Crab and shrimp farmers feed their ponds by hand from a punt, twice a day, in all weathers. They want an autonomous fish feeding boat that follows set lanes, spreads the feed evenly and comes back to the bank. The feed is pellets, maize or wet chopped fish, so whatever holds it must not clog and must wash out with a hose. The ponds are fresh water, shallow and weedy. A person at the bank must be able to stop every drive with one hand.

The boats are sold to farms through dealers, who stock common spare parts. The maker is a sheet-metal and welding shop building 200 boats a year. It has no money for hardened moulds. Its outside plastics moulder holds large mouldings only to 1% and cannot mould in metal inserts.

The navigation antenna is given: 145 mm across, 60 mm high, 0.52 kg, with a 5/8-11 UNC thread underneath. It needs a clear view of the sky.

| Target | Value |
|---|---|
| Feed carried | 30 kg |
| Feed rate | adjustable, up to at least 1.5 kg/min; none when stopped |
| Width of lane covered | at least 8 m |
| Speed, laden | at least 0.5 m/s |
| Length x width x height | at most 2.0 x 1.6 x 1.2 m |
| Mass without feed | at most 100 kg |
| Draught, laden | at most 180 mm |
| Supply; total motor output | 24 V; 280 W |
| Feeding time per charge | 1.4 h |
| Protection of electrics | IP54, outdoor, wet |
| Gaps between moving and fixed parts at the feed outlet | at least 25 mm, for fingers (ISO 13854) |
| Works cost | at most €3,500 |

The designer's answer:

**What the feed and the pond ask**

Thirty kilograms of pellets at about 0.6 kg/l fill 50 litres. Wet chopped fish is the harder feed, because it bridges over any narrow throat. The weight of the feed, 300 N, sits high on a light boat and shrinks to nothing during a run, so the boat must be steady both full and empty. Weed rules out anything that winds it up.

**Two hulls from one mould**

A single hull with the same outside beam would be 981 mm wide and fits the limits, but it needs a mould 2.7 times as wide as a slim pontoon. Two identical pontoons, 361 mm wide on 620 mm centres, share one cheap mould and put the buoyancy out where it resists rolling. They are rotomoulded in HDPE with 4 mm walls. Blow moulding would need a far dearer tool for 400 hulls a year.

The pontoons are 230 mm deep. I estimate a draught of 119 mm empty and 146 mm laden, which leaves 84 mm of freeboard.

The moulder takes no inserts, so core pins leave closed hexagon pockets in the deck, and barbed inserts are pressed in hot afterwards. No fixing pierces the hull.

**Paddles instead of a propeller**

The draught limit leaves room for a propeller of about 150 mm, but weed would wrap its shaft. Two side paddle wheels shed weed and steer by their difference in speed, with no rudder. Each is 510 mm across with six blades and dips 84 mm when laden.

Each 60 W worm gearmotor gives 3.6 N m at 120 r/min. A 14:23 chain makes that 3.6 x 23/14 x 0.95 = 5.6 N m at 73 r/min. I estimate the laden standing thrust at 25 N a wheel; at 0.21 m, the middle of the dipped blade, that takes 5.3 N m. The margin is thin: the thrust has to be measured before release, and lower gearing fitted if it takes more.

The shaft is 20 mm in two sealed pillow blocks. The weight of a wheel with its shaft, 6.8 kg, and the water's push at a 14 N m stall together make about 94 N. At 196 mm from the middle of the outer bearing that is 18.4 N m, or 23 MPa in the shaft.

**A drum that stores, moves and doses**

A 50 litre hopper would fit easily, but chopped fish bridges in its throat, so it needs an agitator as well as a metering drive. A turning drum keeps the feed moving and doses it with one motor. It costs more steel and four rollers.

The shell is 430 mm across and 674 mm long, in 1.2 mm sheet. Ahead of the dosing end it holds 91 litres, so the load fills just over half. Ten flat spiral quarters, 55 mm high, push the feed aft, and the axis falls 4.5 degrees that way. One quarter is left out where it would cross the filling hatch.

A baffle closes off the last 41 mm but for one window at its rim. Once a turn a scoop fills that window, and a scroll behind it winds the dose inward to the outlet. Standing or turned backward, the drum should pass nothing, which would spare a gate. I estimate 0.2 to 0.25 kg a turn.

At worst the full load, which about half fills the drum, hangs 90 mm to one side of the axis: 300 N x 0.09 m = 27 N m. The 100 W worm gearmotor gives 15 x 42/14 x 0.9 = 40 N m at 10 r/min, and its worm holds the drum at rest without a brake.

Four polyurethane rollers, 30 degrees either side of the bottom, carry the drum. With the drum at about 18 kg, an even share is 477 N / 4 / cos 30 = 138 N each. A rolled shell is never quite round, so the drive must not fight the rollers. A 25 x 1.5 mm tube therefore runs freely through the front head and drives the drum at the baffle. At the 80 N m peak it sees 65 MPa in shear.

The drum can turn either way, so a bare roller would draw fingers in on both sides. A folded 1.5 mm cover therefore lies 3 mm off the drum at each roller, which reaches the drum through a window. The gap is 5.6 mm at the cover's long edges and 3.7 mm at the window's, too narrow for a finger to reach the nip. The nut of the roller's pin clamps the cover to the saddle.

The rear head comes off with eight screws and opens the scroll for washing.

**Throwing the feed astern**

The lane width calls for speed at the rim. A 238 mm disc sits directly on a 1,500 r/min, 60 W motor and runs at 18.7 m/s. Feed at 2.5 kg/min takes 0.042 kg/s x 18.7 m/s x 0.119 m = 0.09 N m. Air takes an estimated 0.1 N m, against 0.38 N m available.

Fingers set the disc's size. At 270 mm it would reach 21 m/s, but run 10 mm from the guard's wall; now the gap is 145 - 119 = 26 mm. Ribs that rose evenly from the hub would pass 19 mm under the chute's spout. They stay 8 mm high as far as the spout reaches, which leaves 35.2 - 1.2 - 8 = 26 mm. The arm lies 28 mm under the disc, so its 2.75 mm screw heads keep 25 mm. The hub still reaches too low: it ends 16 mm below the disc and turns 28 - 16 = 12 mm over the arm. It must end 2 mm below the disc, which leaves 26 mm over the arm and 25 mm to the screw heads. The motor's shaft must then be 14 mm longer to keep its grip, and the set screw must move above the disc. The disc leans 15 degrees forward to throw up and aft, and a guard keeps feed off the boat. The four motors together make the 280 W.

**Steel frame on plastic hulls**

The frame is 30 x 30 x 1.2 mm tube and laser-cut, folded sheet, welded in a jig. This is the shop's own trade and needs no hard tools. The cost aim also settles the grade: 304 stainless, not 316.

Each rail is clamped by its middle bolt only. The farthest bolt is 354 mm away. The moulder's 1% moves it 3.5 mm and 30 K of warming another 1.4 mm, so the outer bolts pass through sleeves in slots with 6 mm of play each way lengthwise.

**Antenna above the drum**

Beside the drum the antenna would lose half its sky. A 22 x 1.5 mm mast ahead of the drum puts its base about 87 mm above the closed drum's highest point, within the height limit. A 100 N pull at the top bends the mast's foot to 135 MPa. A channel under the bow bridge makes it a closed box, for an estimated 16 Hz; the paddles beat at 73 x 6/60 = 7.3 Hz.

**Power, leads and the stop**

Two 24 V, 10 Ah packs lie in the bows, where they help to balance the drum. Their leads leave the hulls through glands. Every lead plugs into one sealed control box from outside, and no cable crosses a turning joint. A switch with the positions CHARGE, 0 and RUN keeps the boat dead while it charges.

The stop button cuts all four drives and brakes the disc. Motors, bearings, chains, sprockets, batteries and switches are catalogue parts that dealers can stock.

**Building and servicing it**

The frame is bolted to the hulls, then takes the wheel drives, the drum's motor, the rollers with their covers, and the spreader. The drum is lowered onto its rollers and its front bearing is bolted where it comes to lie. Mast, cover, controls, batteries and wheels follow. Chains are tightened by sliding the gearboxes in their slots.

**Check against the brief**

- Feed carried, 30 kg: met by volume and drum torque; steadiness afloat is to be tested.
- Feed rate: 2 to 2.5 kg/min estimated at 10 r/min; to be tested, above all with chopped fish. Tests must also show that nothing clogs, that a hose washes it all out and that no feed leaks at rest; a leak would call for a gate.
- Lane width and speed: to be tested, in weed too, with the evenness of the spread, the following of lanes and the return to the bank.
- Size: met without the disc's rail, 1,795 x 1,424 x 1,018 mm over blades and antenna; the rail may add at most 205 mm to the length.
- Mass: 76 kg is the working estimate, but a sum over the pieces comes nearer 87 kg, and the draughts allow for that. Both are under 100 kg, but leave out the disc's rail; to be weighed with it.
- Draught: 146 mm estimated; to be confirmed afloat.
- Supply and motor output: met, 24 V and 280 W.
- Feeding time: 80% of 480 Wh at an estimated 190 W gives 2 h; to be tested. At continuous full load, 370 W, it is only 1 h; a run that draws over 384 / 1.4 = 274 W needs larger packs.
- Protection: the electrics on deck are rated IP65 or better. The batteries rely on the deck covers' seals, which are to be tested.
- Outlet gaps: met at the drum, whose turning parts keep at least 25 mm from chute and guard. The spreader's disc and ribs keep 26 mm from both, and 25 mm from the screws below. Missed at the spreader's hub, which turns 12 mm over the arm; it must end higher, on a longer motor shaft. The throw has to be tested with this disc.
- Antenna: met, on its own thread and about 87 mm above the closed drum.
- One-handed stop: met with the boat at the bank, where one button ahead of the mast stops all four drives. Out on the pond it is beyond reach, and a stop by radio has still to be worked out.
- Works cost: not costed; parts and hours must be priced before release. One hull mould, untooled sheet and 304 serve it.

Weak spots: 304 will pit in brackish ponds. The hatch has no interlock, so until one is added to the stop's circuit the stop must be pressed before filling, and a sign etched into the hatch must say so. The disc needs an estimated 3 s to stop. An arm reaches 850 mm (ISO 13857), farther than a rail can stand off within the length limit. So the controller must keep the disc at rest wherever the boat is within reach of the bank, a function still to be written and proved. A rail round the open side must also ward off a chance touch, and this need is still missed: the rail's distance from the rim has to be worked out, and the throw past it tested.

The model that follows does not yet show the disc's rail, the higher end of its hub, or the hatch's interlock and sign. All keep hands from harm, so the boat cannot be released without them.

design.py (build123d, millimetres) builds the pieces and their assembly, and ends with product, the parts list, where each made piece names the folder of its shop programs. Its other words: bodies: what moves as one, the first standing still; joins: how the copies of a body hold; joints: a tree, each at 0 in the pose drawn; after: joints that move first; holds_by: the pair that keeps a setting, or hand, or load; stops: copies that meet at the end of a range; couples: gears, screws, belts and cables; cables: drawn only; order: each copy with the way it comes from, and how far; show: about six seconds of the product at work; comes_out: pulls right out; yearly: how many are made in a year; spec: the ratings, loads, sizes and flows of such a product; drives: what moves each axis; tools: tool points with their payload; balances: it walks, flies, swims or balances. Part 1 of 4:

FILE: design.py
"""Drum-type feeding boat: two pontoons, two paddle wheels, a turning feed drum and a spreader disc.

X runs from bow to stern, Y from port to starboard, Z up from the keels.
"""

import functools
import math

from build123d import *


def polar(radius, angle):
    return radius * math.cos(math.radians(angle)), radius * math.sin(math.radians(angle))


# Stainless sheet and its holes
THIN, MEDIUM, THICK, PLATE, SHELL_T, HEAD_T, FLIGHT_T = 1, 1.5, 3, 5, 1.2, 1, 0.8
COVER_T, DISC_T, BRIDGE_T = 0.8, 1.2, 2
M5_HOLE, M6_HOLE, M10_HOLE, CLINCH_HOLE, WELD_NUT_HOLE, GLAND_PLAY = 5.5, 6.6, 11, 6.4, 12.5, 0.2

# Pontoons; a plan is (point of the bow, start of the parallel side, stern, half width, nose radius, stern radius)
HULL_Y = 310
DECK_Z = 230
HULL_WALL = 4
DECK_PLAN = (-921, -660, 911, 184, 34, 105)
CHINE_Z, CHINE_PLAN = 120, (-887, -646, 904, 170, 42, 100)
KEEL_PLAN = (-790, -620, 820, 62, 24, 40)  # on this vee the boat draws 119 empty and 146 laden, and the paddles dip 57 and 84
BOW_SWEEP, SHOULDER, CHINE_R, BILGE = 330, 27, 60, 30

# Battery wells and their covers, about the middle of the well
WELL_X = -530
WELL_L, WELL_W = 196, 140
LID_CORNERS = ((-185, 78, 35), (-72, 140, 150), (158, 116, 25))
LID_T, LID_RIM, LID_RISE, LID_SLOPE = 3, 22, 11, 12
LID_SCREWS = [(x, s * y) for x, y in ((-174, 56), (-68, 123), (40, 117), (147, 94)) for s in (-1, 1)] + [(147, 0)]
LID_GASKET_T, LID_SPACER_D, LID_SPACER_L = 5, 7, 5.5  # the screws clamp spacers that pass through the cover and stop the squeeze at 30%
LID_HOLE, LID_WASHER_D, LID_WASHER_T = 11, 15, 1  # 2 of play each way, where the moulded hull's 1% moves a screw by 1.7
BATTERY_L, BATTERY_W, BATTERY_H = 181, 77, 167
TRAY_SCREW_X, TRAY_L, TRAY_DEEP, PAD_T = 113, 182, 171, 6
TRAY_SLOT, TRAY_END = (9, 6), 10  # 2 of play each way
DECK_GLAND_X, DECK_VENT_X = -340, -262

# Bow lamps
LAMP_X, LAMP_Z, LAMP_D, LAMP_NOSE, LAMP_TAIL, LAMP_W = -824, 282, 58, 32, 42, 60
LAMP_SCREW_PITCH, LENS_R = 24, 26

# Barbed hexagon inserts, pressed hot into closed pockets of the hulls: thread, across the pocket's flats, head, head height, length under the head
RAIL_NUT = (8, 13, 18, 1.5, 16)
DECK_NUT = (5, 8, 10, 1, 12)
INSERT_GRIP, POCKET_SPARE = 0.08, 1
INSERT_EDGE, BOSS_WALL, BOSS_ROOT, BOSS_CORNER, BOSS_END = 1.5, 4.2, 1.2, 7, 5.7
TUBE_NUT = (5, 7, 10, 1, 18)  # a round, closed-end rivet nut

# Frame
TUBE, TUBE_WALL, TUBE_R = 30, 1.2, 3
RAIL_OFFSET, RAIL_W = 137, 30
RAIL_FRONT_X, RAIL_NOSE_X, RAIL_END_X = -310, -408, 490
RAIL_BOLTS_X = (-204, 150, 425)  # the middle bolts clamp the rails; the others clamp sleeves, on which the hull grows and shrinks
SLEEVE_D, SLEEVE_L, RAIL_WASHER_D, RAIL_WASHER_T = 12, THICK + 0.2, 28, 3
SLEEVE_SLOT, CLAMP_SLOT, PAD_SLOT = (24, 16, 6.5), (13, 9), (29, 20, 9)  # 6 each way along and 2 across, where the hull's 1% moves a bolt by 3.5 and 1.4
RAIL_PAD_T = RAIL_NUT[3]
RAIL_Z = DECK_Z + RAIL_PAD_T
FRAME_Z = RAIL_Z + THICK
FRAME_Y = HULL_Y + RAIL_OFFSET + RAIL_W / 2
FRONT_BEAM_X, REAR_BEAM_X = -160, 465
BEAM_TOP = FRAME_Z + TUBE
VENT_D, VENT_Z, PLUG_GRIP = 4, 12, 0.1

# Cradle, in the drum's frame: x along the axis from the drum's front end, z from the axis
TILT = 4.5
SLOPE = math.tan(math.radians(TILT))
CRADLE_Y, CRADLE_TOP, CRADLE_FROM, CRADLE_TO = 140, -300, -168, 645
CRADLE_REST_X = REAR_BEAM_X + TUBE / 2 - TUBE_R


def cradle_underside(x):
    """Height of the cradle tubes, which rest on the rear beam, at x."""
    return BEAM_TOP + (CRADLE_REST_X - x) * SLOPE + 0.01


DRUM_X = -130
DRUM_Z = cradle_underside(DRUM_X) + (TUBE - CRADLE_TOP) / math.cos(math.radians(TILT))
DRUM = Location((DRUM_X, 0, DRUM_Z), (0, TILT, 0))

# Drum; angles run about its axis from starboard over the top
DRUM_D, DRUM_L, HEAD_D, RING_W = 430, 674, 451, 14
DRUM_R, DRUM_BORE_R = DRUM_D / 2, DRUM_D / 2 - SHELL_T
SEAM_ANGLE = 20
FLIGHT_H, FLIGHT_PITCH, FLIGHT_ARC, FLIGHT_LAST, FLIGHT_QUARTERS = 55, 200, 89, 560, 11
REAR_HEAD_X, REAR_HEAD_PLAY, RING_PROUD = DRUM_L + THICK, 0.5, 3  # the rear head lies on a tapped flange, with its screws' heads below the end ring's edge
HEAD_SCREW_R, HEAD_SCREW_COUNT = 220, 8
DRAIN_L, DRAIN_W = 12, 1.2  # slits in the rear head, narrower than a pellet
OUTLET_D, OUTLET_LIP, OUTLET_COVER_D, OUTLET_GAP, STUD_R, STUD_L = 180, 32, 224, 16, 100, 80
STUD_ANGLES = (195, 315, 75)
SCROLL_W, SCROLL_GAP, SCROLL_BENDS, SCROLL_FLAT = 40, 0.5, ((173, 150), (120, 220)), 2  # bends: inside radius, angle
BAFFLE_X, BAFFLE_PLAY, WINDOW_R, WINDOW_ARC = REAR_HEAD_X - SCROLL_GAP - SCROLL_W - THIN, 0.1, SCROLL_BENDS[0][0] + 1, 22
SCOOP_W, SCOOP_LEAN, SCOOP_R = 70, 45, 160
SHAFT_FLANGE_D, DRIVE_TUBE_D, DRIVE_TUBE_WALL, HEAD_HOLE_D = 60, 25, 1.5, 40
FLAG_R, SENSOR_ANGLE, FLAG_D, SENSOR_GAP = 148, 242, 30, 2  # the sensor reaches 2.8 on stainless
HATCH_L, HATCH_FROM, HATCH_TO = 270, 197, 267
HATCH_MIDDLE = (HATCH_FROM + HATCH_TO) / 2
HATCH_ON_TOP = 90 - HATCH_MIDDLE
FLAG_ANGLE = SENSOR_ANGLE - HATCH_ON_TOP  # the flag meets the sensor in the filling position
DRAIN_ANGLE = HATCH_MIDDLE - 180  # one slit is at the bottom in that position
HEAD_SCREWS = [polar(HEAD_SCREW_R, DRAIN_ANGLE + 360 / HEAD_SCREW_COUNT * (k + 0.5)) for k in range(HEAD_SCREW_COUNT)]
HATCH_T, HATCH_LAP, HATCH_SEAL_T, HATCH_SQUEEZE = 2, 16, 4, 1.3
HATCH_R, HATCH_SEAL_INSET = DRUM_R + HATCH_SEAL_T - HATCH_SQUEEZE, 2
HATCH_FACE_R = HATCH_R + HATCH_T
HATCH_RIB_H, HATCH_RIB_INSET = 14, HATCH_LAP + 8
LATCH_X = (DRUM_L / 2 - 94, DRUM_L / 2 + 94)
LATCH_BACK, LATCH_TONGUE, LATCH_TAIL, LATCH_W, POST_D, POST_THREAD_L = 14, 40, 11, 22, 14, 18
GRIP_W, GRIP_H, GRIP_LIP, GRIP_ANGLE = 50, 20, 16, HATCH_FROM + 5
HINGE_D, HINGE_L, HINGE_PIN = 10, 50, 6
STUD_FLANGE_T, STUD_THREAD_FROM = 0.8, 1.5  # weld studs to ISO 13918
BUFFER_D, BUFFER_H, BUFFER_BACK, BUFFER_STUD_L = 16, 28, 26, 10  # the open hatch rests on two buffers, 26 degrees behind its hinges

# Rollers
ROLLER_D, ROLLER_L, ROLLER_SPLAY = 44, 40, 30
ROLLER_Y = (DRUM_R + ROLLER_D / 2) * math.sin(math.radians(ROLLER_SPLAY))
ROLLER_Z = -(DRUM_R + ROLLER_D / 2) * math.cos(math.radians(ROLLER_SPLAY))
SADDLE_X = (72, 612)  # the front rollers' covers end 5.5 behind the drum's end ring
ROLLER_COVER_L, ROLLER_COVER_W, ROLLER_COVER_GAP, ROLLER_WINDOW_W = 60, 68, 3, 34
BEARING_BORE, BEARING_D, BEARING_W = 12, 28, 8  # 6001
PIN_COLLAR_D, PIN_COLLAR_L, PIN_FLATS, PIN_THREAD_L, PIN_END = 18, 5, 16, 18, 4
PIN_SHOULDER_D, PIN_SHOULDER_L, CLIP_GROOVE_D, CLIP_GROOVE_W = 16, 1, 11.5, 1.1  # DIN 471 12 x 1

# Drive cover and what it hides
COVER_FRONT, COVER_BACK, HOOD_R, HOOD_UNDER = -175, -25, 132, 35
COVER_HALF, COVER_KNEE, COVER_FOOT = 206, -296, -321
CREASE = (HOOD_R * math.cos(math.radians(HOOD_UNDER)), -HOOD_R * math.sin(math.radians(HOOD_UNDER)))
COVER_L = COVER_BACK - COVER_FRONT - COVER_T
COVER_SCREW_X, COVER_SCREW_Y, COVER_SCREW_Z = COVER_BACK - COVER_L / 2, 48, -312
FLOOR_TOP = CRADLE_TOP + MEDIUM
FLOOR_HOLE_X, FLOOR_HOLE_D = -50, 30  # over the inner rails' front bolts
BULKHEAD_X, BULKHEAD_FOOT, BULKHEAD_HEAD, BULKHEAD_TOP = -99, 186, 58, 22
BULKHEAD_BACK = BULKHEAD_X + THICK
SENSOR_Y, SENSOR_Z = polar(FLAG_R, SENSOR_ANGLE)
SENSOR_NOSE_X, SENSOR_PLATE_X, SENSOR_L = -HEAD_T - THICK - SENSOR_GAP, -30, 50

# Shafts: 20 h7, with keys to DIN 6885
SHAFT_D, SHAFT_STEP_D, SHAFT_PLAY = 20, 25, 0.02
KEY_W, KEY_L, KEY_SEAT, KEY_TOP = 6, 25, 3.5, 12.8
UCP_HEIGHT, UCP_BOLTS, UCP_FOOT = 33.3, 95, 14  # pillow block UCP204
UCFL_BOLTS, UCFL_FOOT, UCFL_MIDDLE = 90, 12, 15  # flanged unit UCFL204
INSERT_D, INSERT_W, INSERT_RING_D, INSERT_LONG, INSERT_SHORT, RACE_D, RACE_W = 47, 17, 28.2, 18.3, 12.7, 38, 8

# Chain 08B-1 and its sprockets
CHAIN_PITCH, CHAIN_ROLLER, TOOTH_W, SPROCKET_L = 12.7, 8.51, 7.2, 28
MOTOR_TEETH, WHEEL_TEETH, DRUM_TEETH = 14, 23, 42
WHEEL_LINKS, DRUM_LINKS = 74, 64
SET_SCREW_Z = 14


def pitch_radius(teeth):
    return CHAIN_PITCH / 2 / math.sin(math.pi / teeth)


def centres(teeth, links):
    """Distance from a sprocket to the motor's, at which a chain of so many links is taut."""
    distance = links * CHAIN_PITCH / 3
    for _ in range(20):
        lean = math.asin((pitch_radius(teeth) - pitch_radius(MOTOR_TEETH)) / distance)
        wrapped = teeth * (0.5 + lean / math.pi) + MOTOR_TEETH * (0.5 - lean / math.pi)
        distance = (links - wrapped) * CHAIN_PITCH / 2 / math.cos(lean)
    return distance


# Worm gearmotors
GEARBOX_W, GEARBOX_T, WORM_OFFSET, GEARBOX_PILOT = 72, 66, 26, 30
LUG_R, LUG_ANGLES, LUG_W, LUG_T = 42, (60, 180, 300), 16, 14  # the three screws lie clear of the chain and its sprocket
CAN_D, CAN_FROM, CAN_L = 62, 46, 126
OUTPUT_D, OUTPUT_L, OUTPUT_KEY, CHAIN_OUT = 15, 45, 5, 20
WORM_WHEEL_D, WORM_WHEEL_W = 42, 14
SLACKEN, TAKE_UP = 4, 14  # travel of a motor in its slots from where a new chain is taut: 3% of stretch, or two links
TENSION, SLOT_SHIFT = SLACKEN + TAKE_UP, (TAKE_UP - SLACKEN) / 2

# Paddle wheels
AXLE_X, AXLE_Z, WHEEL_Y, WHEEL_D = 45, 315, 520, 510
BLADES, BLADE_ANGLE, BLADE_TIP_W = 6, 34, 205
HUB_D, HUB_L, HUB_BACK, HUB_RING_D, HUB_RECESS_D, HUB_RECESS_L = 35, 125, 5, 66, 31, 14
HUB_STEP_L, HUB_SEAT_D, REAM_STOCK, REAM_SHORT = 66, 33, 0.5, 1.5
BLADE_TABS_R, BLADE_TAB_L, TAB_PLAY = (70, 210), 12, 0.2
BLOCK_Y, SHAFT_INNER_Y = (235, 420), 216
DRIVE_DECK_W, DRIVE_DECK_Z = 150, AXLE_Z - UCP_HEIGHT
CHAIN_WAY_X, CHAIN_WAY_W, DECK_TIE = 27, 28, 6  # the strip left under a chain lies 17 below its taut run
WHEEL_MOTOR_Y, WHEEL_MOTOR_Z = 275, 278
WHEEL_CHAIN_Y = WHEEL_MOTOR_Y + CHAIN_OUT
WHEEL_MOTOR_X = AXLE_X + math.sqrt(centres(WHEEL_TEETH, WHEEL_LINKS) ** 2 - (AXLE_Z - WHEEL_MOTOR_Z) ** 2)
CHAIN_GUARD_Y, GUARD_SCREW_OUT, GUARD_SCREW_X = 326, 15, 40
SHAFT_COLLAR = BLOCK_Y[1] + INSERT_LONG - SHAFT_INNER_Y
SHAFT_SHOULDER = WHEEL_Y - HUB_BACK + HUB_STEP_L - SHAFT_INNER_Y
SHAFT_L = WHEEL_Y - HUB_BACK + HUB_L - HUB_RECESS_L - 1 - SHAFT_INNER_Y
SHAFT_KEYS = (WHEEL_CHAIN_Y + 10.5 - SHAFT_INNER_Y, (SHAFT_SHOULDER + SHAFT_L) / 2)
END_THREAD_L, END_HOLE_L, END_WASHER_T = 23, 28, 5  # M8

# Drum drive
DRUM_MOTOR_Y = -45
DRUM_MOTOR_Z = -math.sqrt(centres(DRUM_TEETH, DRUM_LINKS) ** 2 - DRUM_MOTOR_Y ** 2)
DRUM_CHAIN_X = BULKHEAD_BACK - CHAIN_OUT
STUB_X, STUB_SPIGOT, STUB_L = -22, 25, 120
STUB_COLLAR = STUB_X - (BULKHEAD_BACK + UCFL_MIDDLE + INSERT_LONG)
STUB_KEY = STUB_X - DRUM_CHAIN_X + 10.5
DRIVE_TUBE_L = BAFFLE_X + THIN + 4 - STUB_X

# Spreader
SPREADER_X, SPREADER_Z, SPREADER_LEAN = 722, 346, 15
SPREADER = Location((SPREADER_X, 0, SPREADER_Z), (0, -SPREADER_LEAN, 0))
DISC_D, RIBS = 238, 6  # the rim keeps 26 from the guard's wall, for fingers
RIB_ROOT_H, RIB_H, RIB_LOW_R, RIB_FULL_R = 8, 20, 84, 104  # low where the feed falls in, 26 under the chute's spout
SPINNER_D, SPINNER_UP, SPINNER_DOWN, SPINNER_SCREW_Z = 34, 76, 16, -9
SPINNER_HOLLOW_D, SPINNER_HOLLOW_L = 24, 50
SPIN_MOTOR_D, SPIN_MOTOR_L, SPIN_SHAFT_D, SPIN_SHAFT_L, SPIN_PILOT, SPIN_SCREW_PCD = 80, 110, 10, 34, 28, 62
ARMATURE_D, ARMATURE_L = 42, 44
ARM_TOP, ARM_W, ARM_LEG, ARM_END = -28, 110, 22, 50
GUARD_X, GUARD_HALF, GUARD_FOOT_Y, GUARD_SCREWS_BACK = -145, 146, 42, (16, 58)
CHUTE_TOP, CHUTE_SLOPE, CHUTE_L, CHUTE_VEE = (562, -40, 435), 37, 117, 15  # with the valley to port, the fan of feed lies astern
CHUTE_SPOUT, CHUTE_LIP = 32, 16

# Bow bridge, mast and antenna
BRIDGE_FRONT, BRIDGE_LEG_BACK, BRIDGE_BACK, TONGUE_X, TONGUE_Y = -405, -332, -312, -505, 75
BRIDGE_Z = cradle_underside(BRIDGE_BACK)
MAST_X, MAST_D, MAST_WALL, MAST_L, MAST_FOOT_D, MAST_SCREW_R = -362, 22, 1.5, 623, 62, 23
CHANNEL_W, CHANNEL_H = 58, 30  # boxed in by this channel, the bridge holds the mast at 16 Hz, twice the paddles' beat
MAST_TIES, TIE_W, TIE_T, ANTENNA_LEAD_D = (110, 305, 500), 4.8, 1.3, 6
ANTENNA_THREAD, ANTENNA_PITCH, ANTENNA_THREAD_L, STUD_COLLAR_L, STUD_SPIGOT_L = 15.875, 2.309, 20, 8, 15  # 5/8-11 UNC
ANTENNA_D, ANTENNA_H, ANTENNA_PLUG_X = 145, 60, 45
ANTENNA_Z = BRIDGE_Z + MAST_L + STUD_COLLAR_L
STOP_X, STOP_W, STOP_DEEP, STOP_BASE, STOP_WALL, STOP_FIXING, STOP_TRAVEL = -430, 68, 53, 27, 2.5, (40, 54), 5

# Control box and board, about the middle of the box's back
BOX_X, BOX_Y, BOX_BASE_H, BOX_H, BOX_WALL = 150, 200, 100, 130, 3
BOX = Pos(FRONT_BEAM_X, 330, BEAM_TOP + MEDIUM)  # to starboard of the drive cover, with nothing over its lid
BOX_SCREW_X, BOX_SCREW_Y = 23, 111
BOX_SCREWS = [(x * BOX_SCREW_X, y * BOX_SCREW_Y) for x in (-1, 1) for y in (-1, 1)]
BOX_LID_SCREWS, BOX_LID_GRIP = [(x, y) for x in (-66, 66) for y in (-91, 91)], 8
BOARD_X, BOARD_Y, BOARD_T, BOARD_Z, BOARD_CORNER = 124, 164, 1.6, 9, 3
BOARD_SCREWS = [(x, y) for x in (-57, 57) for y in (-77, 77)] + [(-57, 12), (57, 12)]
PLUGS = {"supply": (-44, 70), "stop": (-48, 23), "starboard lamp": (-48, 0), "port lamp": (-48, -14), "sensor": (-48, -30), "antenna": (-48, -68),
         "charger": (-21, -49), "charge": (-49, -49), "starboard": (48, 63), "drum": (48, 35), "port": (48, 7), "spreader": (48, -40),
         "starboard encoder": (46, -53), "port encoder": (46, -67.5), "drum encoder": (-5, -35), "spreader encoder": (-5, -50)}

# Isolator: a cam switch CHARGE - 0 - RUN in the box's lid, with all its terminals inside
SWITCH_X, SWITCH_Y = 5, -20
ISOLATOR = BOX * Pos(SWITCH_X, SWITCH_Y, BOX_H)
SWITCH_PLATE, SWITCH_PLATE_T, SWITCH_BODY, SWITCH_DEEP, SWITCH_FIXING, SWITCH_HOLE, SWITCH_SHAFT, SWITCH_STEP = 64, 6, 58, 62, 48, 12, 8, 60
SWITCH_STAGES, SWITCH_TERMINAL, SWITCH_SCREW_Z = (28, 41, 54), (9, 12, 10), 3.5
SWITCH_SCREWS = [(x * SWITCH_FIXING / 2, y * SWITCH_FIXING / 2) for x in (-1, 1) for y in (-1, 1)]

# Sealed panel sockets SP21 and SP13 with angled plugs: thread, coupling ring, from the panel to the bend, from there to the lead
POWER, SIGNAL = (21, 28, 33, 32), (13, 19, 27, 28)
SOCKET_Z, SOCKET_FLANGE, SOCKET_THREAD_L, SOCKET_TAIL = 42, 3, 10, 16
FRONT_SOCKETS = {"starboard battery": 66, "stop": 36, "starboard lamp": 11, "port lamp": -14, "sensor": -39, "antenna": -64}
UPPER_SOCKET_Z, UPPER_SOCKETS = 80, {"port battery": -10, "charger": 30}
REAR_SOCKETS = {"starboard": 63, "drum": 25, "port": -13, "spreader": -51}
BATTERY_SOCKETS = ("port battery", "starboard battery")
BOX_VENT_X = 46

BOTTOM = (Align.CENTER, Align.CENTER, Align.MIN)
TOP = (Align.CENTER, Align.CENTER, Align.MAX)
SIDES = (-1, 1)  # port, starboard


def outline(*corners, holes=(), slots=()):
    """A sketch through corners (x, y) or (x, y, radius), with holes (x, y, d) and slots (x, y, length, width, angle)."""
    with BuildSketch() as sketch:
        Polygon(*[c[:2] for c in corners], align=None)
        for x, y, radius in [c for c in corners if len(c) == 3]:
            fillet(sketch.vertices().sort_by_distance((x, y, 0))[0], radius)
        for x, y, d in holes:
            with Locations((x, y)):
                Circle(d / 2, mode=Mode.SUBTRACT)
        for x, y, length, width, angle in slots:
            with Locations((x, y)):
                SlotOverall(length, width, rotation=angle, mode=Mode.SUBTRACT)
    return sketch.sketch


def both_sides(*corners):
    """Corners on the +y side, from front to back, completed by their mirror images."""
    return [*corners, *[(c[0], -c[1], *c[2:]) for c in reversed(corners) if c[1]]]


def tab(width, length, radius=3, holes=(), slots=()):
    """A leg with two round corners, for flange()."""
    return outline((0, 0), (width, 0), (width, length, radius), (0, length, radius), holes=holes, slots=slots)


def flange(sheet, a, b, angle, t, leg):
    """Bends the sheet, whose underside is that plane, at its edge from a to b, with an inside radius of t.

    The leg lies to the left of that way, and its sketch has its origin at a. Returns the leg's plane.
    """
    start, end = sheet.from_local_coords((*a, 0)), sheet.from_local_coords((*b, 0))
    along, up = (end - start).normalized(), sheet.z_dir
    pivot = Axis(start + up * (2 * t if angle > 0 else -t), along if angle > 0 else -along)
    edge = Face(Wire.make_polygon([start, end, end + up * t, start + up * t]))
    revolve(edge, pivot, abs(angle))
    turn = Axis((0, 0, 0), along)
    plane = Plane(pivot.position + (start - pivot.position).rotate(turn, angle), x_dir=along, z_dir=up.rotate(turn, angle))
    extrude(plane * leg, t, dir=plane.z_dir)
    return plane


def sector(radius, t, start, end):
    """A strip of a ring between two angles, from that radius outward."""
    with BuildSketch() as sketch:
        with BuildLine():
            inner, outer = (CenterArc((0, 0), r, start, end - start) for r in (radius, radius + t))
            Line(inner @ 0, outer @ 0)
            Line(inner @ 1, outer @ 1)
        make_face()
    return sketch.sketch


def washer_shape(outside, inside, t):
    with BuildPart() as ring:
        Cylinder(outside / 2, t, align=BOTTOM)
        if inside:
            Hole(inside / 2)
    return ring.part


# ---------------------------------------------------------------- pontoons

def hull_plan(plan, inset):
    point, side, stern, half, nose, corner = plan
    entry = math.atan2(half, side - point)
    return outline(*both_sides((point + inset / math.sin(entry), 0, nose - 0.75 * inset),  # the powder gathers in the nose
                               (side + inset * math.tan(entry / 2), half - inset, BOW_SWEEP - inset),
                               (stern - inset, half - inset, corner - inset)))


@functools.cache
def hull_body(inset=0):
    """The pontoon as a solid, or the room that lies inset inside it."""
    deadrise = math.atan2(CHINE_Z, CHINE_PLAN[3] - KEEL_PLAN[3])
    chine = CHINE_Z + inset * math.tan(math.pi / 4 - deadrise / 2)
    with BuildPart() as body:
        loft([Plane.XY.offset(inset) * hull_plan(KEEL_PLAN, inset * math.tan(deadrise / 2)), Plane.XY.offset(chine) * hull_plan(CHINE_PLAN, inset),
              Plane.XY.offset(DECK_Z - inset) * hull_plan(DECK_PLAN, inset)], ruled=True)
        fillet(body.edges().filter_by_position(Axis.Z, chine - 1, chine + 1), CHINE_R - inset)
        fillet(body.faces().sort_by(Axis.Z)[-1].edges(), SHOULDER - inset)
        fillet(body.faces().sort_by(Axis.Z)[0].edges(), BILGE - inset)
    return body.part


RAIL_NUTS = [(x, s * RAIL_OFFSET) for x in RAIL_BOLTS_X for s in SIDES]
LID_NUTS = [(WELL_X + x, y) for x, y in LID_SCREWS]
TRAY_NUTS = [(WELL_X + s * TRAY_SCREW_X, 0) for s in SIDES]
LAMP_NUTS = [(LAMP_X + s * LAMP_SCREW_PITCH / 2, 0) for s in SIDES]
HULL_INSERTS = [(RAIL_NUT, RAIL_NUTS), (DECK_NUT, LID_NUTS + TRAY_NUTS + LAMP_NUTS)]
DECK_HOLES = [(x, 0, 12 + GLAND_PLAY) for x in (DECK_GLAND_X, DECK_VENT_X)]
WELL_R = 15


def hexagon_pin(flats, length):
    with BuildPart() as pin:
        extrude(hexagon(flats), -length)
        fillet(pin.edges().filter_by_position(Axis.Z, -length, -1), INSERT_EDGE)
    return pin.part


def insert_pocket(sizes):
    return hexagon_pin(sizes[1], sizes[4] + POCKET_SPARE)


def insert_boss(sizes):
    """The plastic that closes over a pocket's core pin in the mould, so that no fixing pierces the hull."""
    with BuildPart() as boss:
        with BuildSketch(Plane.XY.offset(-HULL_WALL - BOSS_ROOT)) as section:
            add(hexagon(sizes[1] + 2 * BOSS_WALL))
            fillet(section.vertices(), BOSS_CORNER)
        extrude(amount=HULL_WALL + BOSS_ROOT - sizes[4] - POCKET_SPARE - BOSS_WALL)
        fillet(boss.faces().sort_by(Axis.Z)[0].edges(), BOSS_END)
        extrude(section.sketch, 2 * BOSS_ROOT, taper=-45)
    return boss.part


def make_hull_insert(sizes):  # its barbs, 0.5 over the pocket, round which the plastic melts, are drawn as one plain face
    d, flats, head, high, length = sizes
    with BuildPart() as insert:
        add(hexagon_pin(flats + INSERT_GRIP, length))
        Cylinder(head / 2, high, align=BOTTOM)
        with Locations((0, 0, high)):
            Hole(d / 2, high + length - INSERT_EDGE)
    return insert.part


def make_pontoon():
    with BuildPart() as pontoon:
        add(hull_body())
        add(hull_body(HULL_WALL), mode=Mode.SUBTRACT)
        for sizes, places in HULL_INSERTS:
            boss, pocket = insert_boss(sizes), insert_pocket(sizes)
            with Locations(*[(*at, DECK_Z) for at in places]):
                add(boss)
                add(pocket, mode=Mode.SUBTRACT)
        with BuildSketch(Plane.XY.offset(DECK_Z)):
            with Locations((WELL_X, 0)):
                RectangleRounded(WELL_L, WELL_W, WELL_R)
            for x, y, d in DECK_HOLES:
                with Locations((x, y)):
                    Circle(d / 2)
        extrude(amount=-2 * HULL_WALL, mode=Mode.SUBTRACT)
    return pontoon.part


def lid_plan(inset=0):
    plan = outline(*both_sides(*LID_CORNERS))
    if not inset:
        return plan
    with BuildSketch() as smaller:
        add(outline(*both_sides(*[c[:2] for c in LID_CORNERS])))
        offset(amount=-inset, kind=Kind.INTERSECTION)
        for x, y, radius in both_sides(*LID_CORNERS):
            fillet(smaller.vertices().sort_by_distance((x, y, 0))[0], max(radius - inset, 14))
    return smaller.sketch


@functools.cache
def lid_form(skin):
    """What lies under the deck cover's inner face (skin 0) or under its outer face."""
    shift = 0.7 * skin * math.tan(math.atan2(LID_RISE, LID_SLOPE) / 2)  # the slope thins as it is drawn
    with BuildPart() as form:
        with Locations((0, 0, skin)):
            Box(440, 360, 20, align=TOP)
        loft([Plane.XY.offset(skin) * lid_plan(LID_RIM - shift), Plane.XY.offset(LID_RISE + skin) * lid_plan(LID_RIM + LID_SLOPE - shift)], ruled=True)
        fillet(form.faces().sort_by(Axis.Z)[-1].edges(), 6 + skin)
    return form.part


def make_deck_cover():
    with BuildPart() as cover:
        add(lid_form(LID_T))
        add(lid_form(0), mode=Mode.SUBTRACT)
        extrude(lid_plan(), 2 * LID_RISE, both=True, mode=Mode.INTERSECT)
        with Locations(*LID_SCREWS):
            Hole(LID_HOLE / 2)
    return cover.part


def make_deck_gasket():
    with BuildPart() as gasket:
        extrude(lid_plan(), LID_GASKET_T)
        extrude(lid_plan(LID_RIM), LID_GASKET_T, mode=Mode.SUBTRACT)
        with Locations(*LID_SCREWS):
            Hole(DECK_NUT[2] / 2 + 0.25)
    return gasket.part


def make_lamp_bracket():
    """A fork on two screws; its origin is the middle of its underside."""
    half, wide, high = LAMP_W / 2 - MEDIUM, 20, LAMP_Z - DECK_Z - DECK_NUT[3] - 2 * MEDIUM
    cheek = outline((0, 0), (2 * wide, 0), (2 * wide, 8), (wide + 9, high + 9, 7), (wide - 9, high + 9, 7), (0, 8), holes=[(wide, high, M5_HOLE)])
    with BuildPart() as bracket:
        extrude(outline(*both_sides((-wide, half), (wide, half)), holes=[(s * LAMP_SCREW_PITCH / 2, 0, M5_HOLE) for s in SIDES]), MEDIUM)
        for s in SIDES:
            flange(Plane.XY, (-s * wide, s * half), (s * wide, s * half), 90, MEDIUM, cheek)
    return bracket.part


def make_bow_lamp():
    """Shines toward -x; its origin is the middle of its pivot."""
    with BuildPart() as lamp:
        with BuildSketch():
            with BuildLine():
                Polyline((4 - LAMP_NOSE, 0), (4 - LAMP_NOSE, LENS_R), (1 - LAMP_NOSE, LENS_R), (1 - LAMP_NOSE, LENS_R - 1), (-LAMP_NOSE, LENS_R - 1),
                         (-LAMP_NOSE, LAMP_D / 2 - 1), (1 - LAMP_NOSE, LAMP_D / 2), (10 - LAMP_NOSE, LAMP_D / 2), (10 - LAMP_NOSE, LAMP_D / 2 - 1.5), (-8, LAMP_D / 2 - 1.5))
                TangentArc((-8, LAMP_D / 2 - 1.5), (LAMP_TAIL - 6, 6), tangent=(1, 0))
                Polyline((LAMP_TAIL - 6, 6), (LAMP_TAIL, 5), (LAMP_TAIL, 0), (4 - LAMP_NOSE, 0))
            make_face()
        revolve(axis=Axis.X)
        Cylinder(8, LAMP_W, rotation=(90, 0, 0))
        with Locations(*[Location((0, s * LAMP_W / 2, 0), (-s * 90, 0, 0)) for s in SIDES]):
            Cylinder(2.5, 13, align=TOP, mode=Mode.SUBTRACT)
    return lamp.part


def make_lamp_glass():
    with BuildPart() as glass:
        with Locations((2.5 - LAMP_NOSE, 0, 0)):
            Cylinder(LENS_R, 3, rotation=(0, 90, 0))
    return glass.part


# ---------------------------------------------------------------- drum; round pieces have their axis along z

def hatch_arc(inset):
    """The angles between which the hatch lies, inset from its edges."""
    turn = math.degrees(inset / DRUM_R)
    return HATCH_FROM + turn, HATCH_TO - turn


def make_drum_shell():
    with BuildPart() as shell:
        Cylinder(DRUM_R, DRUM_L, align=BOTTOM, rotation=(0, 0, SEAM_ANGLE))
        Cylinder(DRUM_BORE_R, DRUM_L, align=BOTTOM, rotation=(0, 0, SEAM_ANGLE), mode=Mode.SUBTRACT)
        window = sector(DRUM_R - 5, 10, *hatch_arc(HATCH_LAP))
        extrude(Plane.XY.offset(DRUM_L / 2) * window, HATCH_L / 2 - HATCH_LAP, both=True, mode=Mode.SUBTRACT)
    return shell.part


def make_hatch():
    with BuildPart() as hatch:
        extrude(sector(HATCH_R, HATCH_T, HATCH_FROM, HATCH_TO), HATCH_L)
    return hatch.part


def make_hatch_rib():
    """Keeps the hatch to its curve against the gasket."""
    with BuildPart() as rib:
        extrude(sector(HATCH_R - HATCH_RIB_H, HATCH_RIB_H, *hatch_arc(HATCH_RIB_INSET)), MEDIUM)
    return rib.part


def make_hatch_gasket():
    with BuildPart() as gasket:
        extrude(Plane.XY.offset(HATCH_SEAL_INSET) * sector(DRUM_R, HATCH_SEAL_T, *hatch_arc(HATCH_SEAL_INSET)), HATCH_L - 2 * HATCH_SEAL_INSET)
        window = sector(DRUM_R - 5, 10, *hatch_arc(HATCH_LAP))
        extrude(Plane.XY.offset(HATCH_LAP) * window, HATCH_L - 2 * HATCH_LAP, mode=Mode.SUBTRACT)
    return gasket.part


def make_hatch_grip():
    """Stands on the hatch between the dogs; x along the drum, y outward."""
    rise = GRIP_H - 2 * MEDIUM
    with BuildPart() as grip:
        extrude(outline((-GRIP_W / 2, 0), (GRIP_W / 2, 0), (GRIP_W / 2, rise), (-GRIP_W / 2, rise)), MEDIUM)
        flange(Plane.XY, (-GRIP_W / 2, rise), (GRIP_W / 2, rise), -90, MEDIUM, tab(GRIP_W, GRIP_LIP, 6))
    return grip.part


def make_front_head():
    return washer_shape(HEAD_D, HEAD_HOLE_D, HEAD_T)


def head_flange_blank():
    return washer_shape(HEAD_D, 2 * DRUM_BORE_R, THICK)


def make_head_flange():
    """Ends the shell flush with its bore, and is tapped M5 for the rear head.."""
    with BuildPart() as ring:
        add(head_flange_blank())
        with Locations(*HEAD_SCREWS):
            Hole(2.5)
    return ring.part


def make_rear_head():
    """Comes off with its lip and the outlet cover, aft and then upward, and lays the whole scroll open for washing."""
    with BuildPart() as head:
        with BuildSketch():
            Circle(HEAD_D / 2 - REAR_HEAD_PLAY)
            Circle(OUTLET_D / 2, mode=Mode.SUBTRACT)
            with Locations(*HEAD_SCREWS):
                Circle(M5_HOLE / 2, mode=Mode.SUBTRACT)
            with PolarLocations(DRUM_R - DRAIN_L / 2, HEAD_SCREW_COUNT, DRAIN_ANGLE):
                SlotOverall(DRAIN_L, DRAIN_W, mode=Mode.SUBTRACT)
        extrude(amount=HEAD_T)
    return head.part


def make_end_ring():
    return washer_shape(HEAD_D + 2 * MEDIUM, HEAD_D, RING_W)


def make_outlet_lip():
    return washer_shape(OUTLET_D, OUTLET_D - 2 * THIN, HEAD_T + OUTLET_LIP)


def make_outlet_cover():
    with BuildPart() as cover:
        Cylinder(OUTLET_COVER_D / 2, THIN, align=BOTTOM)
        with Locations(*[polar(STUD_R, a) for a in STUD_ANGLES]):
            Hole(3.5)
    return cover.part


# ---------------------------------------------------------------- drive cover; x across the boat, y up, z aft

FLARE = math.degrees(math.atan2(COVER_HALF - CREASE[0], CREASE[1] - COVER_KNEE))


def make_cover_front():
    with BuildPart() as front:
        with BuildSketch():
            Circle(HOOD_R)
            Polygon(*[(s * x, y) for s in SIDES for x, y in (CREASE, (COVER_HALF, COVER_KNEE), (COVER_HALF, COVER_FOOT))[::s]], align=None)
            with Locations(*[(s * COVER_SCREW_Y, COVER_SCREW_Z) for s in SIDES]):
                Circle(M5_HOLE / 2, mode=Mode.SUBTRACT)
        extrude(amount=COVER_T)
    return front.part


def make_cover_hood():
    with BuildPart() as hood:
        extrude(sector(HOOD_R - COVER_T, COVER_T, -HOOD_UNDER, 180 + HOOD_UNDER), COVER_L)
    return hood.part


def make_cover_side():
    """A sloping side with its upright lip; the origin is the middle of the lip's lower edge, on its inner face."""
    set_back = 2 * COVER_T * math.tan(math.radians(FLARE / 2))
    lip = COVER_KNEE - COVER_FOOT - set_back
    slant = math.hypot(COVER_HALF - CREASE[0], CREASE[1] - COVER_KNEE) - set_back
    with BuildPart() as side:
        extrude(outline((-COVER_L / 2, 0), (COVER_L / 2, 0), (COVER_L / 2, lip), (-COVER_L / 2, lip), holes=[(0, COVER_SCREW_Z - COVER_FOOT, M5_HOLE)]), COVER_T)
        flange(Plane.XY, (-COVER_L / 2, lip), (COVER_L / 2, lip), -FLARE, COVER_T, outline((0, 0), (COVER_L, 0), (COVER_L, slant), (0, slant)))
    return side.part


# ---------------------------------------------------------------- paddle wheels; z points outboard

BLADE_HUB_W = HUB_L - HUB_BACK - THICK


def make_wheel_disc():
    with BuildPart() as disc:
        with BuildSketch():
            Circle(WHEEL_D / 2)
            Circle((HUB_SEAT_D + TAB_PLAY) / 2, mode=Mode.SUBTRACT)
            for radius in BLADE_TABS_R:
                with PolarLocations(radius, BLADES):
                    Rectangle(BLADE_TAB_L + TAB_PLAY, MEDIUM + TAB_PLAY, mode=Mode.SUBTRACT)
        extrude(amount=THIN)
    return disc.part


def make_paddle():
    """x runs out from the wheel's axis, y away from the disc."""
    rim, half = WHEEL_D / 2 - 2, BLADE_TAB_L / 2
    tabs = [corner for r in BLADE_TABS_R for corner in ((r - half, 0), (r - half, -THIN), (r + half, -THIN), (r + half, 0))]
    with BuildPart() as blade:
        extrude(outline((HUB_D / 2, 0), *tabs, (rim, 0), (rim - 6, BLADE_TIP_W + 12, 48), (130, BLADE_HUB_W + 48, 300), (HUB_RING_D / 2 + 3, BLADE_HUB_W), (HUB_D / 2, BLADE_HUB_W)), MEDIUM)
    return blade.part


def make_hub_ring():
    return washer_shape(HUB_RING_D, HUB_D + 0.2, THICK)


HUB_INSIDE = [(SHAFT_STEP_D / 2 + 0.8, 0), (SHAFT_STEP_D / 2, 0.8), (SHAFT_STEP_D / 2, HUB_STEP_L - REAM_SHORT),
              *[((SHAFT_STEP_D - REAM_STOCK) / 2, HUB_STEP_L - short) for short in (REAM_SHORT, 0)], (SHAFT_D / 2 + 0.5, HUB_STEP_L), (SHAFT_D / 2, HUB_STEP_L + 0.5),
              (SHAFT_D / 2, HUB_L - HUB_RECESS_L), (HUB_RECESS_D / 2, HUB_L - HUB_RECESS_L), (HUB_RECESS_D / 2, HUB_L - 0.5), (HUB_RECESS_D / 2 + 0.5, HUB_L)]
HUB_OUTSIDE = [(HUB_SEAT_D / 2 - 0.5, 0), (HUB_SEAT_D / 2, 0.5), (HUB_SEAT_D / 2, HUB_BACK), (HUB_D / 2, HUB_BACK), (HUB_D / 2, HUB_L)]


def make_wheel_hub():
    with BuildPart() as hub:
        with BuildSketch(Plane.XZ):
            Polygon(*HUB_OUTSIDE, *HUB_INSIDE[::-1], align=None)
        revolve(axis=Axis.Z)
        with Locations((KEY_TOP / 2, 0, 0)):
            Box(KEY_TOP, KEY_W, HUB_L - HUB_RECESS_L, align=BOTTOM, mode=Mode.SUBTRACT)  # keyway to DIN 6885
    return hub.part


# ---------------------------------------------------------------- spreader; z along its axis

def make_spreader_disc():
    return washer_shape(DISC_D, SPINNER_D + 0.2, DISC_T)


def make_spreader_rib():
    with BuildPart() as rib:
        extrude(outline((SPINNER_D / 2, 0), (DISC_D / 2 - 1, 0), (DISC_D / 2 - 1, RIB_H, 8), (RIB_FULL_R, RIB_H, 15), (RIB_LOW_R, RIB_ROOT_H, 15), (SPINNER_D / 2, RIB_ROOT_H)), THIN)
    return rib.part


def make_spreader_hub():
    """Its origin lies in the disc's underside."""
    with BuildPart() as hub:
        with Locations((0, 0, -SPINNER_DOWN)):
            Cylinder(SPINNER_D / 2, SPINNER_DOWN + SPINNER_UP, align=BOTTOM)
        chamfer(hub.edges().filter_by(GeomType.CIRCLE), 0.5)
        with Locations((0, 0, SPINNER_UP)):
            Hole(SPINNER_HOLLOW_D / 2, SPINNER_HOLLOW_L)
        Hole(SPIN_SHAFT_D / 2)
        chamfer(hub.edges().filter_by(GeomType.CIRCLE).group_by(Axis.Z)[0].sort_by(SortBy.RADIUS)[0], 0.5)
        with Locations(Location((0, 0, SPINNER_SCREW_Z), (0, 90, 0))):
            Cylinder(3, SPINNER_D, align=BOTTOM, mode=Mode.SUBTRACT)  # M6, for the set screw
    return hub.part


def make_hub_cap():  # its ribs are drawn as one plain face
    with BuildPart() as cap:
        Cylinder(SPINNER_D / 2, 12, align=BOTTOM)
        fillet(cap.edges().group_by(Axis.Z)[-1], 8)
        Cylinder((SPINNER_HOLLOW_D + PLUG_GRIP) / 2, 12, align=TOP)
        with Locations((0, 0, 6)):
            Cylinder(SPINNER_HOLLOW_D / 2 - 2, 18, align=TOP, mode=Mode.SUBTRACT)
    return cap.part


SPIN_SCREWS = [polar(SPIN_SCREW_PCD / 2, a) for a in (45, 135, 225, 315)]


def make_spreader_motor():
    """Its mounting face lies on z = 0; its lead leaves toward -x."""
    with BuildPart() as motor:
        Cylinder(SPIN_MOTOR_D / 2, SPIN_MOTOR_L, align=TOP)
        fillet(motor.edges().group_by(Axis.Z)[0], 10)
        Cylinder(SPIN_PILOT / 2, MEDIUM, align=BOTTOM)
        with Locations(Location((0, 0, -80), (0, -90, 0))):
            Cylinder(7, SPIN_MOTOR_D / 2 + 12, align=BOTTOM)
        with Locations((0, 0, MEDIUM)):
            Hole(SPIN_SHAFT_D / 2 + 0.05, SPIN_MOTOR_L - 8)
        with Locations((0, 0, -SPIN_MOTOR_L / 2)):
            Cylinder(ARMATURE_D / 2 + 0.5, ARMATURE_L + 0.2, mode=Mode.SUBTRACT)
        with Locations(*SPIN_SCREWS):
            Cylinder(2.5, 13, align=TOP, mode=Mode.SUBTRACT)
    return motor.part


def make_spreader_motor_shaft():
    with BuildPart() as shaft:
        with Locations((0, 0, SPIN_SHAFT_L)):
            Cylinder(SPIN_SHAFT_D / 2, SPIN_SHAFT_L + SPIN_MOTOR_L - 10, align=TOP)
        chamfer(shaft.edges().group_by(Axis.Z)[-1], 0.5)
        with Locations((0, 0, -SPIN_MOTOR_L / 2)):
            Cylinder(ARMATURE_D / 2, ARMATURE_L)
        with Locations((SPIN_SHAFT_D - 1, 0, SPIN_SHAFT_L)):
            Box(SPIN_SHAFT_D, SPIN_SHAFT_D, 24, align=TOP, mode=Mode.SUBTRACT)
    return shaft.part


def make_spreader_guard():
    """A wall ahead of the disc with two cheeks and a foot. The origin is the middle of the wall's face, at the foot's underside; x across, y up, z aft."""
    t, low, high, foot = THICK, 50, 104, ARM_W / 2 - 2
    half = GUARD_HALF - t
    cheek = [(0, 0), (high - low, 0), (high - low + 42, 14, 20), (high - low + 104, 52, 40), (high - low + 138, 136, 4), (high - low + 18, 84, 60), (-6, 28, 10), (0, 8)]
    with BuildPart() as guard:
        extrude(outline((-foot, 2 * t), (foot, 2 * t), (foot, 14), (half - 12, low), (half, low), (half, high), (-half, high), (-half, low), (12 - half, low), (-foot, 14)), -t)
        wall = Plane.XY.offset(-t)
        flange(wall, (-half, low), (-half, high), 90, t, outline(*cheek))
        flange(wall, (half, high), (half, low), 90, t, outline(*[(high - low - c[0], *c[1:]) for c in cheek]))
        holes = [(foot + s * GUARD_FOOT_Y, back - 2 * t, 6.5) for back in GUARD_SCREWS_BACK for s in SIDES]
        flange(wall, (foot, 2 * t), (-foot, 2 * t), -90, t, tab(2 * foot, GUARD_SCREWS_BACK[1] + 4, holes=holes, slots=[(foot, 34, 60, 34, 0)]))
    return guard.part


CHUTE_WING = Plane(Pos(0, 0, 2 * THIN) * Rot(-CHUTE_VEE, 0, 0) * Pos(0, 0, -2 * THIN))


def chute_wing(s):
    """The corners of a wing, with y out from the valley, and the ends of its lip."""
    vee = math.radians(CHUTE_VEE)
    wide = (GUARD_HALF - s * CHUTE_TOP[1] - 2 * THIN * math.sin(vee)) / math.cos(vee)
    spout, shoulder = (CHUTE_L, CHUTE_SPOUT / 2), (29, wide - 12)
    return [(0, 0), (CHUTE_L, 0), spout, shoulder, (17, wide), (-9, wide), (-0.11 * wide, 0.7 * wide, 10)], shoulder, spout


def make_chute():
    """A shallow vee between the guard's cheeks, whose lips lead the feed to a spout; x runs down its valley."""
    t = THIN
    with BuildPart() as chute:
        corners, shoulder, spout = chute_wing(-1)
        extrude(CHUTE_WING * outline(*[(c[0], -c[1], *c[2:]) for c in corners]), t, dir=CHUTE_WING.z_dir)
        flange(CHUTE_WING, (spout[0], -spout[1]), (shoulder[0], -shoulder[1]), 90, t, tab(math.dist(spout, shoulder), CHUTE_LIP, 6))
        corners, shoulder, spout = chute_wing(1)
        wing = flange(CHUTE_WING, (0, 0), (CHUTE_L, 0), 2 * CHUTE_VEE, t, outline(*corners))
        flange(wing, shoulder, spout, 90, t, tab(math.dist(spout, shoulder), CHUTE_LIP, 6))
    return chute.part


# ---------------------------------------------------------------- bow bridge, mast and antenna

MAST_SCREWS = [polar(MAST_SCREW_R, a) for a in (30, 150, 270)]
BRIDGE_HALF = HULL_Y - RAIL_OFFSET - BRIDGE_T / 2  # to the inside of a leg


def make_bow_bridge():
    """Its origin lies on top, under the mast; the hole in its tongue takes the mooring line."""
    t, half = BRIDGE_T, BRIDGE_HALF - BRIDGE_T
    front, leg_back, back, tongue = (x - MAST_X for x in (BRIDGE_FRONT, BRIDGE_LEG_BACK, BRIDGE_BACK, TONGUE_X))
    holes = [*[(*at, CLINCH_HOLE) for at in MAST_SCREWS], (STOP_X - MAST_X, (STOP_BASE - STOP_DEEP) / 2, 30), (tongue + 18, 0, 16)]
    plan = both_sides((tongue, TONGUE_Y - 30, 15), (front, TONGUE_Y, 12), (front, half), (leg_back, half), (leg_back, half - 8), (back, half - 14, 3))
    wide, high = leg_back - front, BRIDGE_Z - FRAME_Z - 2 * t
    with BuildPart() as bridge:
        top = Plane.XY.offset(-t)
        extrude(top * outline(*plan, holes=holes), t)
        flange(top, (front, half), (leg_back, half), -90, t, tab(wide, high, 1))
        flange(top, (leg_back, -half), (front, -half), -90, t, tab(wide, high, 1))
    return bridge.part


def make_bridge_channel():
    """Welded under the bridge from leg to leg, it takes the mast's moment as a closed box."""
    t, relief = MEDIUM, 1.5 * BRIDGE_T
    half, high, length = CHANNEL_W / 2 - 2 * t, CHANNEL_H - 2 * t, 2 * BRIDGE_HALF
    web = outline((0, 0), (length, 0), (length, high - relief), (length - relief, high), (relief, high), (0, high - relief))
    with BuildPart() as channel:
        extrude(outline(*both_sides((-half, BRIDGE_HALF), (half, BRIDGE_HALF)), holes=[(0, s * (BRIDGE_HALF - VENT_Z), 2 * VENT_D) for s in SIDES]), t)  # the holes drain it
        for s in SIDES:
            flange(Plane.XY, (s * half, s * BRIDGE_HALF), (s * half, -s * BRIDGE_HALF), 90, t, web)
    return channel.part


def make_mast():
    return washer_shape(MAST_D, MAST_D - 2 * MAST_WALL, MAST_L)


LEAD_X = (MAST_D + ANTENNA_LEAD_D) / 2


def make_mast_tie():
    """A cable tie round the mast and the antenna's lead, which runs down its aft side."""
    lean = math.degrees(math.acos((MAST_D - ANTENNA_LEAD_D) / 2 / LEAD_X))
    with BuildPart() as tie:
        with BuildSketch():
            for grow, mode in ((TIE_T, Mode.ADD), (0, Mode.SUBTRACT)):
                on_mast, on_lead = polar(MAST_D / 2 + grow, lean), polar(ANTENNA_LEAD_D / 2 + grow, lean)
                Circle(MAST_D / 2 + grow, mode=mode)
                add(outline(*both_sides(on_mast, (LEAD_X + on_lead[0], on_lead[1]))[::-1]), mode=mode)
                with Locations((LEAD_X, 0)):
                    Circle(ANTENNA_LEAD_D / 2 + grow, mode=mode)
        extrude(amount=TIE_W / 2, both=True)
        with Locations((0, MAST_D / 2)):
            Box(8, 5.6, 7.9, align=(Align.CENTER, Align.MIN, Align.CENTER))
    return tie.part


def make_mast_foot():
    with BuildPart() as foot:
        Cylinder(MAST_FOOT_D / 2, PLATE, align=BOTTOM)
        Hole(MAST_D / 2 + 0.1)
        with Locations(*MAST_SCREWS):
            Hole(M5_HOLE / 2)
    return foot.part


STUD_SPIGOT_R = MAST_D / 2 - MAST_WALL - 0.15
STUD_RELIEF_R, STUD_RELIEF_L = 6.2, 4.15

ANTENNA_STUD = [(STUD_SPIGOT_R - 1, -STUD_SPIGOT_L), (STUD_SPIGOT_R, 1 - STUD_SPIGOT_L), (STUD_SPIGOT_R, 0), (MAST_D / 2, 0), (MAST_D / 2, STUD_COLLAR_L),
                (STUD_RELIEF_R, STUD_COLLAR_L), (STUD_RELIEF_R, STUD_COLLAR_L + STUD_RELIEF_L), (ANTENNA_THREAD / 2, STUD_COLLAR_L + STUD_RELIEF_L),
                (ANTENNA_THREAD / 2, STUD_COLLAR_L + ANTENNA_THREAD_L - 1.5), (ANTENNA_THREAD / 2 - 1.5, STUD_COLLAR_L + ANTENNA_THREAD_L)]


def turned(profile):
    """The solid inside a profile of (radius, z) points."""
    with BuildPart() as part:
        with BuildSketch(Plane.XZ):
            Polygon((0, profile[0][1]), *profile, (0, profile[-1][1]), align=None)
        revolve(axis=Axis.Z)
    return part.part


def make_antenna_stud():
    return turned(ANTENNA_STUD)


def make_antenna():
    r = ANTENNA_D / 2
    with BuildPart() as antenna:
        with BuildSketch(Plane.XZ):
            with BuildLine():
                Polyline((0, ANTENNA_H), (0, 0), (15, 0), (18, 14), (r - 18, 22), (r - 2, 32), (r, 34), (r, 39))
                Spline((r, 39), (r - 24, 53), (0, ANTENNA_H), tangents=((-0.6, 1), (-1, 0)))
            make_face()
        revolve(axis=Axis.Z)
        Cylinder(ANTENNA_THREAD / 2, ANTENNA_THREAD_L + 3, align=BOTTOM, mode=Mode.SUBTRACT)
    return antenna.part


def make_antenna_plug():
    """The M12 plug of the receiver's own lead, under its rim: two poles for the supply and two for RS-232."""
    with BuildPart() as plug:
        with Locations((ANTENNA_PLUG_X, 0, 0)):
            add(turned([(3.5, -36), (6, -12), (7.5, -12), (7.5, 6), (6, 6), (6, 24)]))
        add(make_antenna(), mode=Mode.SUBTRACT)
    return plug.part


STOP_SCREWS = [(x * STOP_FIXING[0] / 2, y * STOP_FIXING[1] / 2) for x in SIDES for y in SIDES]
STOP_ENTRY = Location((0, STOP_W / 2, STOP_BASE / 2), (-90, 0, 0))


def make_stop_box():
    """The station's base; its back lies on z = 0, and its M20 entry toward +y."""
    with BuildPart() as box:
        with BuildSketch():
            RectangleRounded(STOP_W, STOP_W, 5)
        extrude(amount=STOP_BASE)
        with BuildSketch(Plane.XY.offset(STOP_WALL)):
            RectangleRounded(STOP_W - 2 * STOP_WALL, STOP_W - 2 * STOP_WALL, 3.75)
        extrude(amount=STOP_BASE, mode=Mode.SUBTRACT)
        with Locations(*STOP_SCREWS):
            Hole(2.25)
        with Locations(STOP_ENTRY):
            Hole(10, STOP_WALL)
    return box.part


def make_stop_lid():
    with BuildPart() as lid:
        with BuildSketch(Plane.XY.offset(STOP_BASE)):
            RectangleRounded(STOP_W, STOP_W, 5)
        extrude(amount=STOP_DEEP - STOP_BASE)
        fillet(lid.edges().group_by(Axis.Z)[-1], 2)
        with BuildSketch(Plane.XY.offset(STOP_BASE)):
            RectangleRounded(STOP_W - 2 * STOP_WALL, STOP_W - 2 * STOP_WALL, 3.75)
        extrude(amount=STOP_DEEP - STOP_BASE - STOP_WALL, mode=Mode.SUBTRACT)
        with Locations((0, 0, STOP_DEEP)):
            Cylinder(14.75, 11, align=BOTTOM)
        with Locations((0, 0, STOP_DEEP)):
            Cylinder(9.1, 11, align=BOTTOM, mode=Mode.SUBTRACT)
    return lid.part


def make_stop_button():
    with BuildPart() as button:
        with Locations((0, 0, STOP_DEEP + STOP_TRAVEL)):
            Cylinder(9, 15, align=BOTTOM)
        with Locations((0, 0, STOP_DEEP + STOP_TRAVEL + 15)):
            Cylinder(20, 19, align=BOTTOM)
        fillet(button.edges().group_by(Axis.Z)[-1], 9)
    return button.part


def stop_bracket_blank():
    half, high = STOP_FIXING[0] / 2 + 6, STOP_FIXING[1] / 2 + 6
    with BuildPart() as blank:
        with BuildSketch():
            add(outline((-half, -high, 5), (half, -high, 5), (half, STOP_W / 2), (-half, STOP_W / 2)))
            RectangleRounded(32, 44, 6, mode=Mode.SUBTRACT)
        extrude(amount=PLATE)
    return blank.part


def make_stop_bracket():
    """Stands on the bow bridge, tapped M4 for the station's four fixing holes."""
    with BuildPart() as bracket:
        add(stop_bracket_blank())
        with Locations(*STOP_SCREWS):
            Hole(2)
    return bracket.part


# ---------------------------------------------------------------- gearmotors; the output face lies on z = 0, the motor toward +x

GEARBOX_SCREWS = [polar(LUG_R, a) for a in LUG_ANGLES]


@functools.cache
def make_gearbox(hand=1):
    with BuildPart() as gearbox:
        with BuildSketch():
            RectangleRounded(GEARBOX_W, GEARBOX_W, 10)
        extrude(amount=-GEARBOX_T)
        with BuildSketch():
            with Locations(*[Location((*polar(LUG_R / 2, a), 0), a) for a in LUG_ANGLES]):
                SlotCenterToCenter(LUG_R, LUG_W)
        extrude(amount=-LUG_T)
        with Locations(Location((0, hand * WORM_OFFSET, -GEARBOX_T / 2), (0, 90, 0))):
            with Locations((0, 0, -GEARBOX_W / 2 - 2)):
                Cylinder(19, GEARBOX_W + 4, align=BOTTOM)  # the worm's barrel
            with Locations((0, 0, CAN_FROM)):
                Cylinder(CAN_D / 2, 9, align=TOP)
        Cylinder(GEARBOX_PILOT / 2, 2, align=BOTTOM)
        with Locations((0, 0, 2)):
            Hole(OUTPUT_D / 2 + 0.05, 52)
        with Locations((0, 0, -GEARBOX_T / 2)):
            Cylinder(WORM_WHEEL_D / 2 + 0.5, WORM_WHEEL_W + 0.2, mode=Mode.SUBTRACT)
        with Locations(*GEARBOX_SCREWS):
            Cylinder(3, 12, align=TOP, mode=Mode.SUBTRACT)
    return gearbox.part


def make_motor_can():
    """The brushed motor with its encoder cap, along z from its flange."""
    with BuildPart() as can:
        add(turned([(CAN_D / 2, 0), (CAN_D / 2, CAN_L - 22), (CAN_D / 2 - 0.8, CAN_L - 22), (CAN_D / 2 - 0.8, CAN_L - 21), (CAN_D / 2, CAN_L - 21), (CAN_D / 2, CAN_L)]))
        fillet(can.edges().group_by(Axis.Z)[-1], 5)
        Cylinder(6.5, CAN_L + 10, align=BOTTOM)
    return can.part


def make_output_shaft():
    """The gearbox's shaft with its worm wheel and key, as supplied."""
    with BuildPart() as shaft:
        with Locations((0, 0, OUTPUT_L)):
            Cylinder(OUTPUT_D / 2, OUTPUT_L + 49.9, align=TOP)
        chamfer(shaft.edges().group_by(Axis.Z)[-1], 0.8)
        with Locations((0, 0, -GEARBOX_T / 2)):
            Cylinder(WORM_WHEEL_D / 2, WORM_WHEEL_W)
        with BuildSketch(Plane.YZ):
            with Locations((0, CHAIN_OUT + 10)):
                SlotOverall(KEY_L, OUTPUT_KEY, rotation=90)
        extrude(amount=OUTPUT_D / 2 + 2)
    return shaft.part


# ---------------------------------------------------------------- frame

def square_tube(length):
    with BuildPart() as tube:
        with BuildSketch():
            RectangleRounded(TUBE, TUBE, TUBE_R)
            RectangleRounded(TUBE - 2 * TUBE_WALL, TUBE - 2 * TUBE_WALL, TUBE_R - TUBE_WALL, mode=Mode.SUBTRACT)
        extrude(amount=length)
    return tube.part


def make_front_beam():
    return square_tube(2 * FRAME_Y)


BEAM_NUTS = [FRAME_Y + s * (CHAIN_GUARD_Y + GUARD_SCREW_OUT) for s in SIDES]


def make_rear_beam():
    with BuildPart() as beam:
        add(square_tube(2 * FRAME_Y))
        with Locations(*[Location((0, TUBE / 2, z), (-90, 0, 0)) for z in BEAM_NUTS]):
            Hole(TUBE_NUT[1] / 2, 2 * TUBE_WALL)
    return beam.part


def make_cradle_tube():
    return square_tube(CRADLE_TO - CRADLE_FROM)


POST_L = cradle_underside(FRONT_BEAM_X) - BEAM_TOP


def make_post():
    with BuildPart() as post:
        add(square_tube(POST_L + TUBE))
        split(bisect_by=Plane(Location((0, 0, POST_L), (0, TILT, 0))), keep=Keep.BOTTOM)
        with Locations(Location((TUBE / 2, 0, VENT_Z), (0, 90, 0))):
            Hole(VENT_D / 2, 2 * TUBE_WALL)  # vents the welds and drains the post
    return post.part
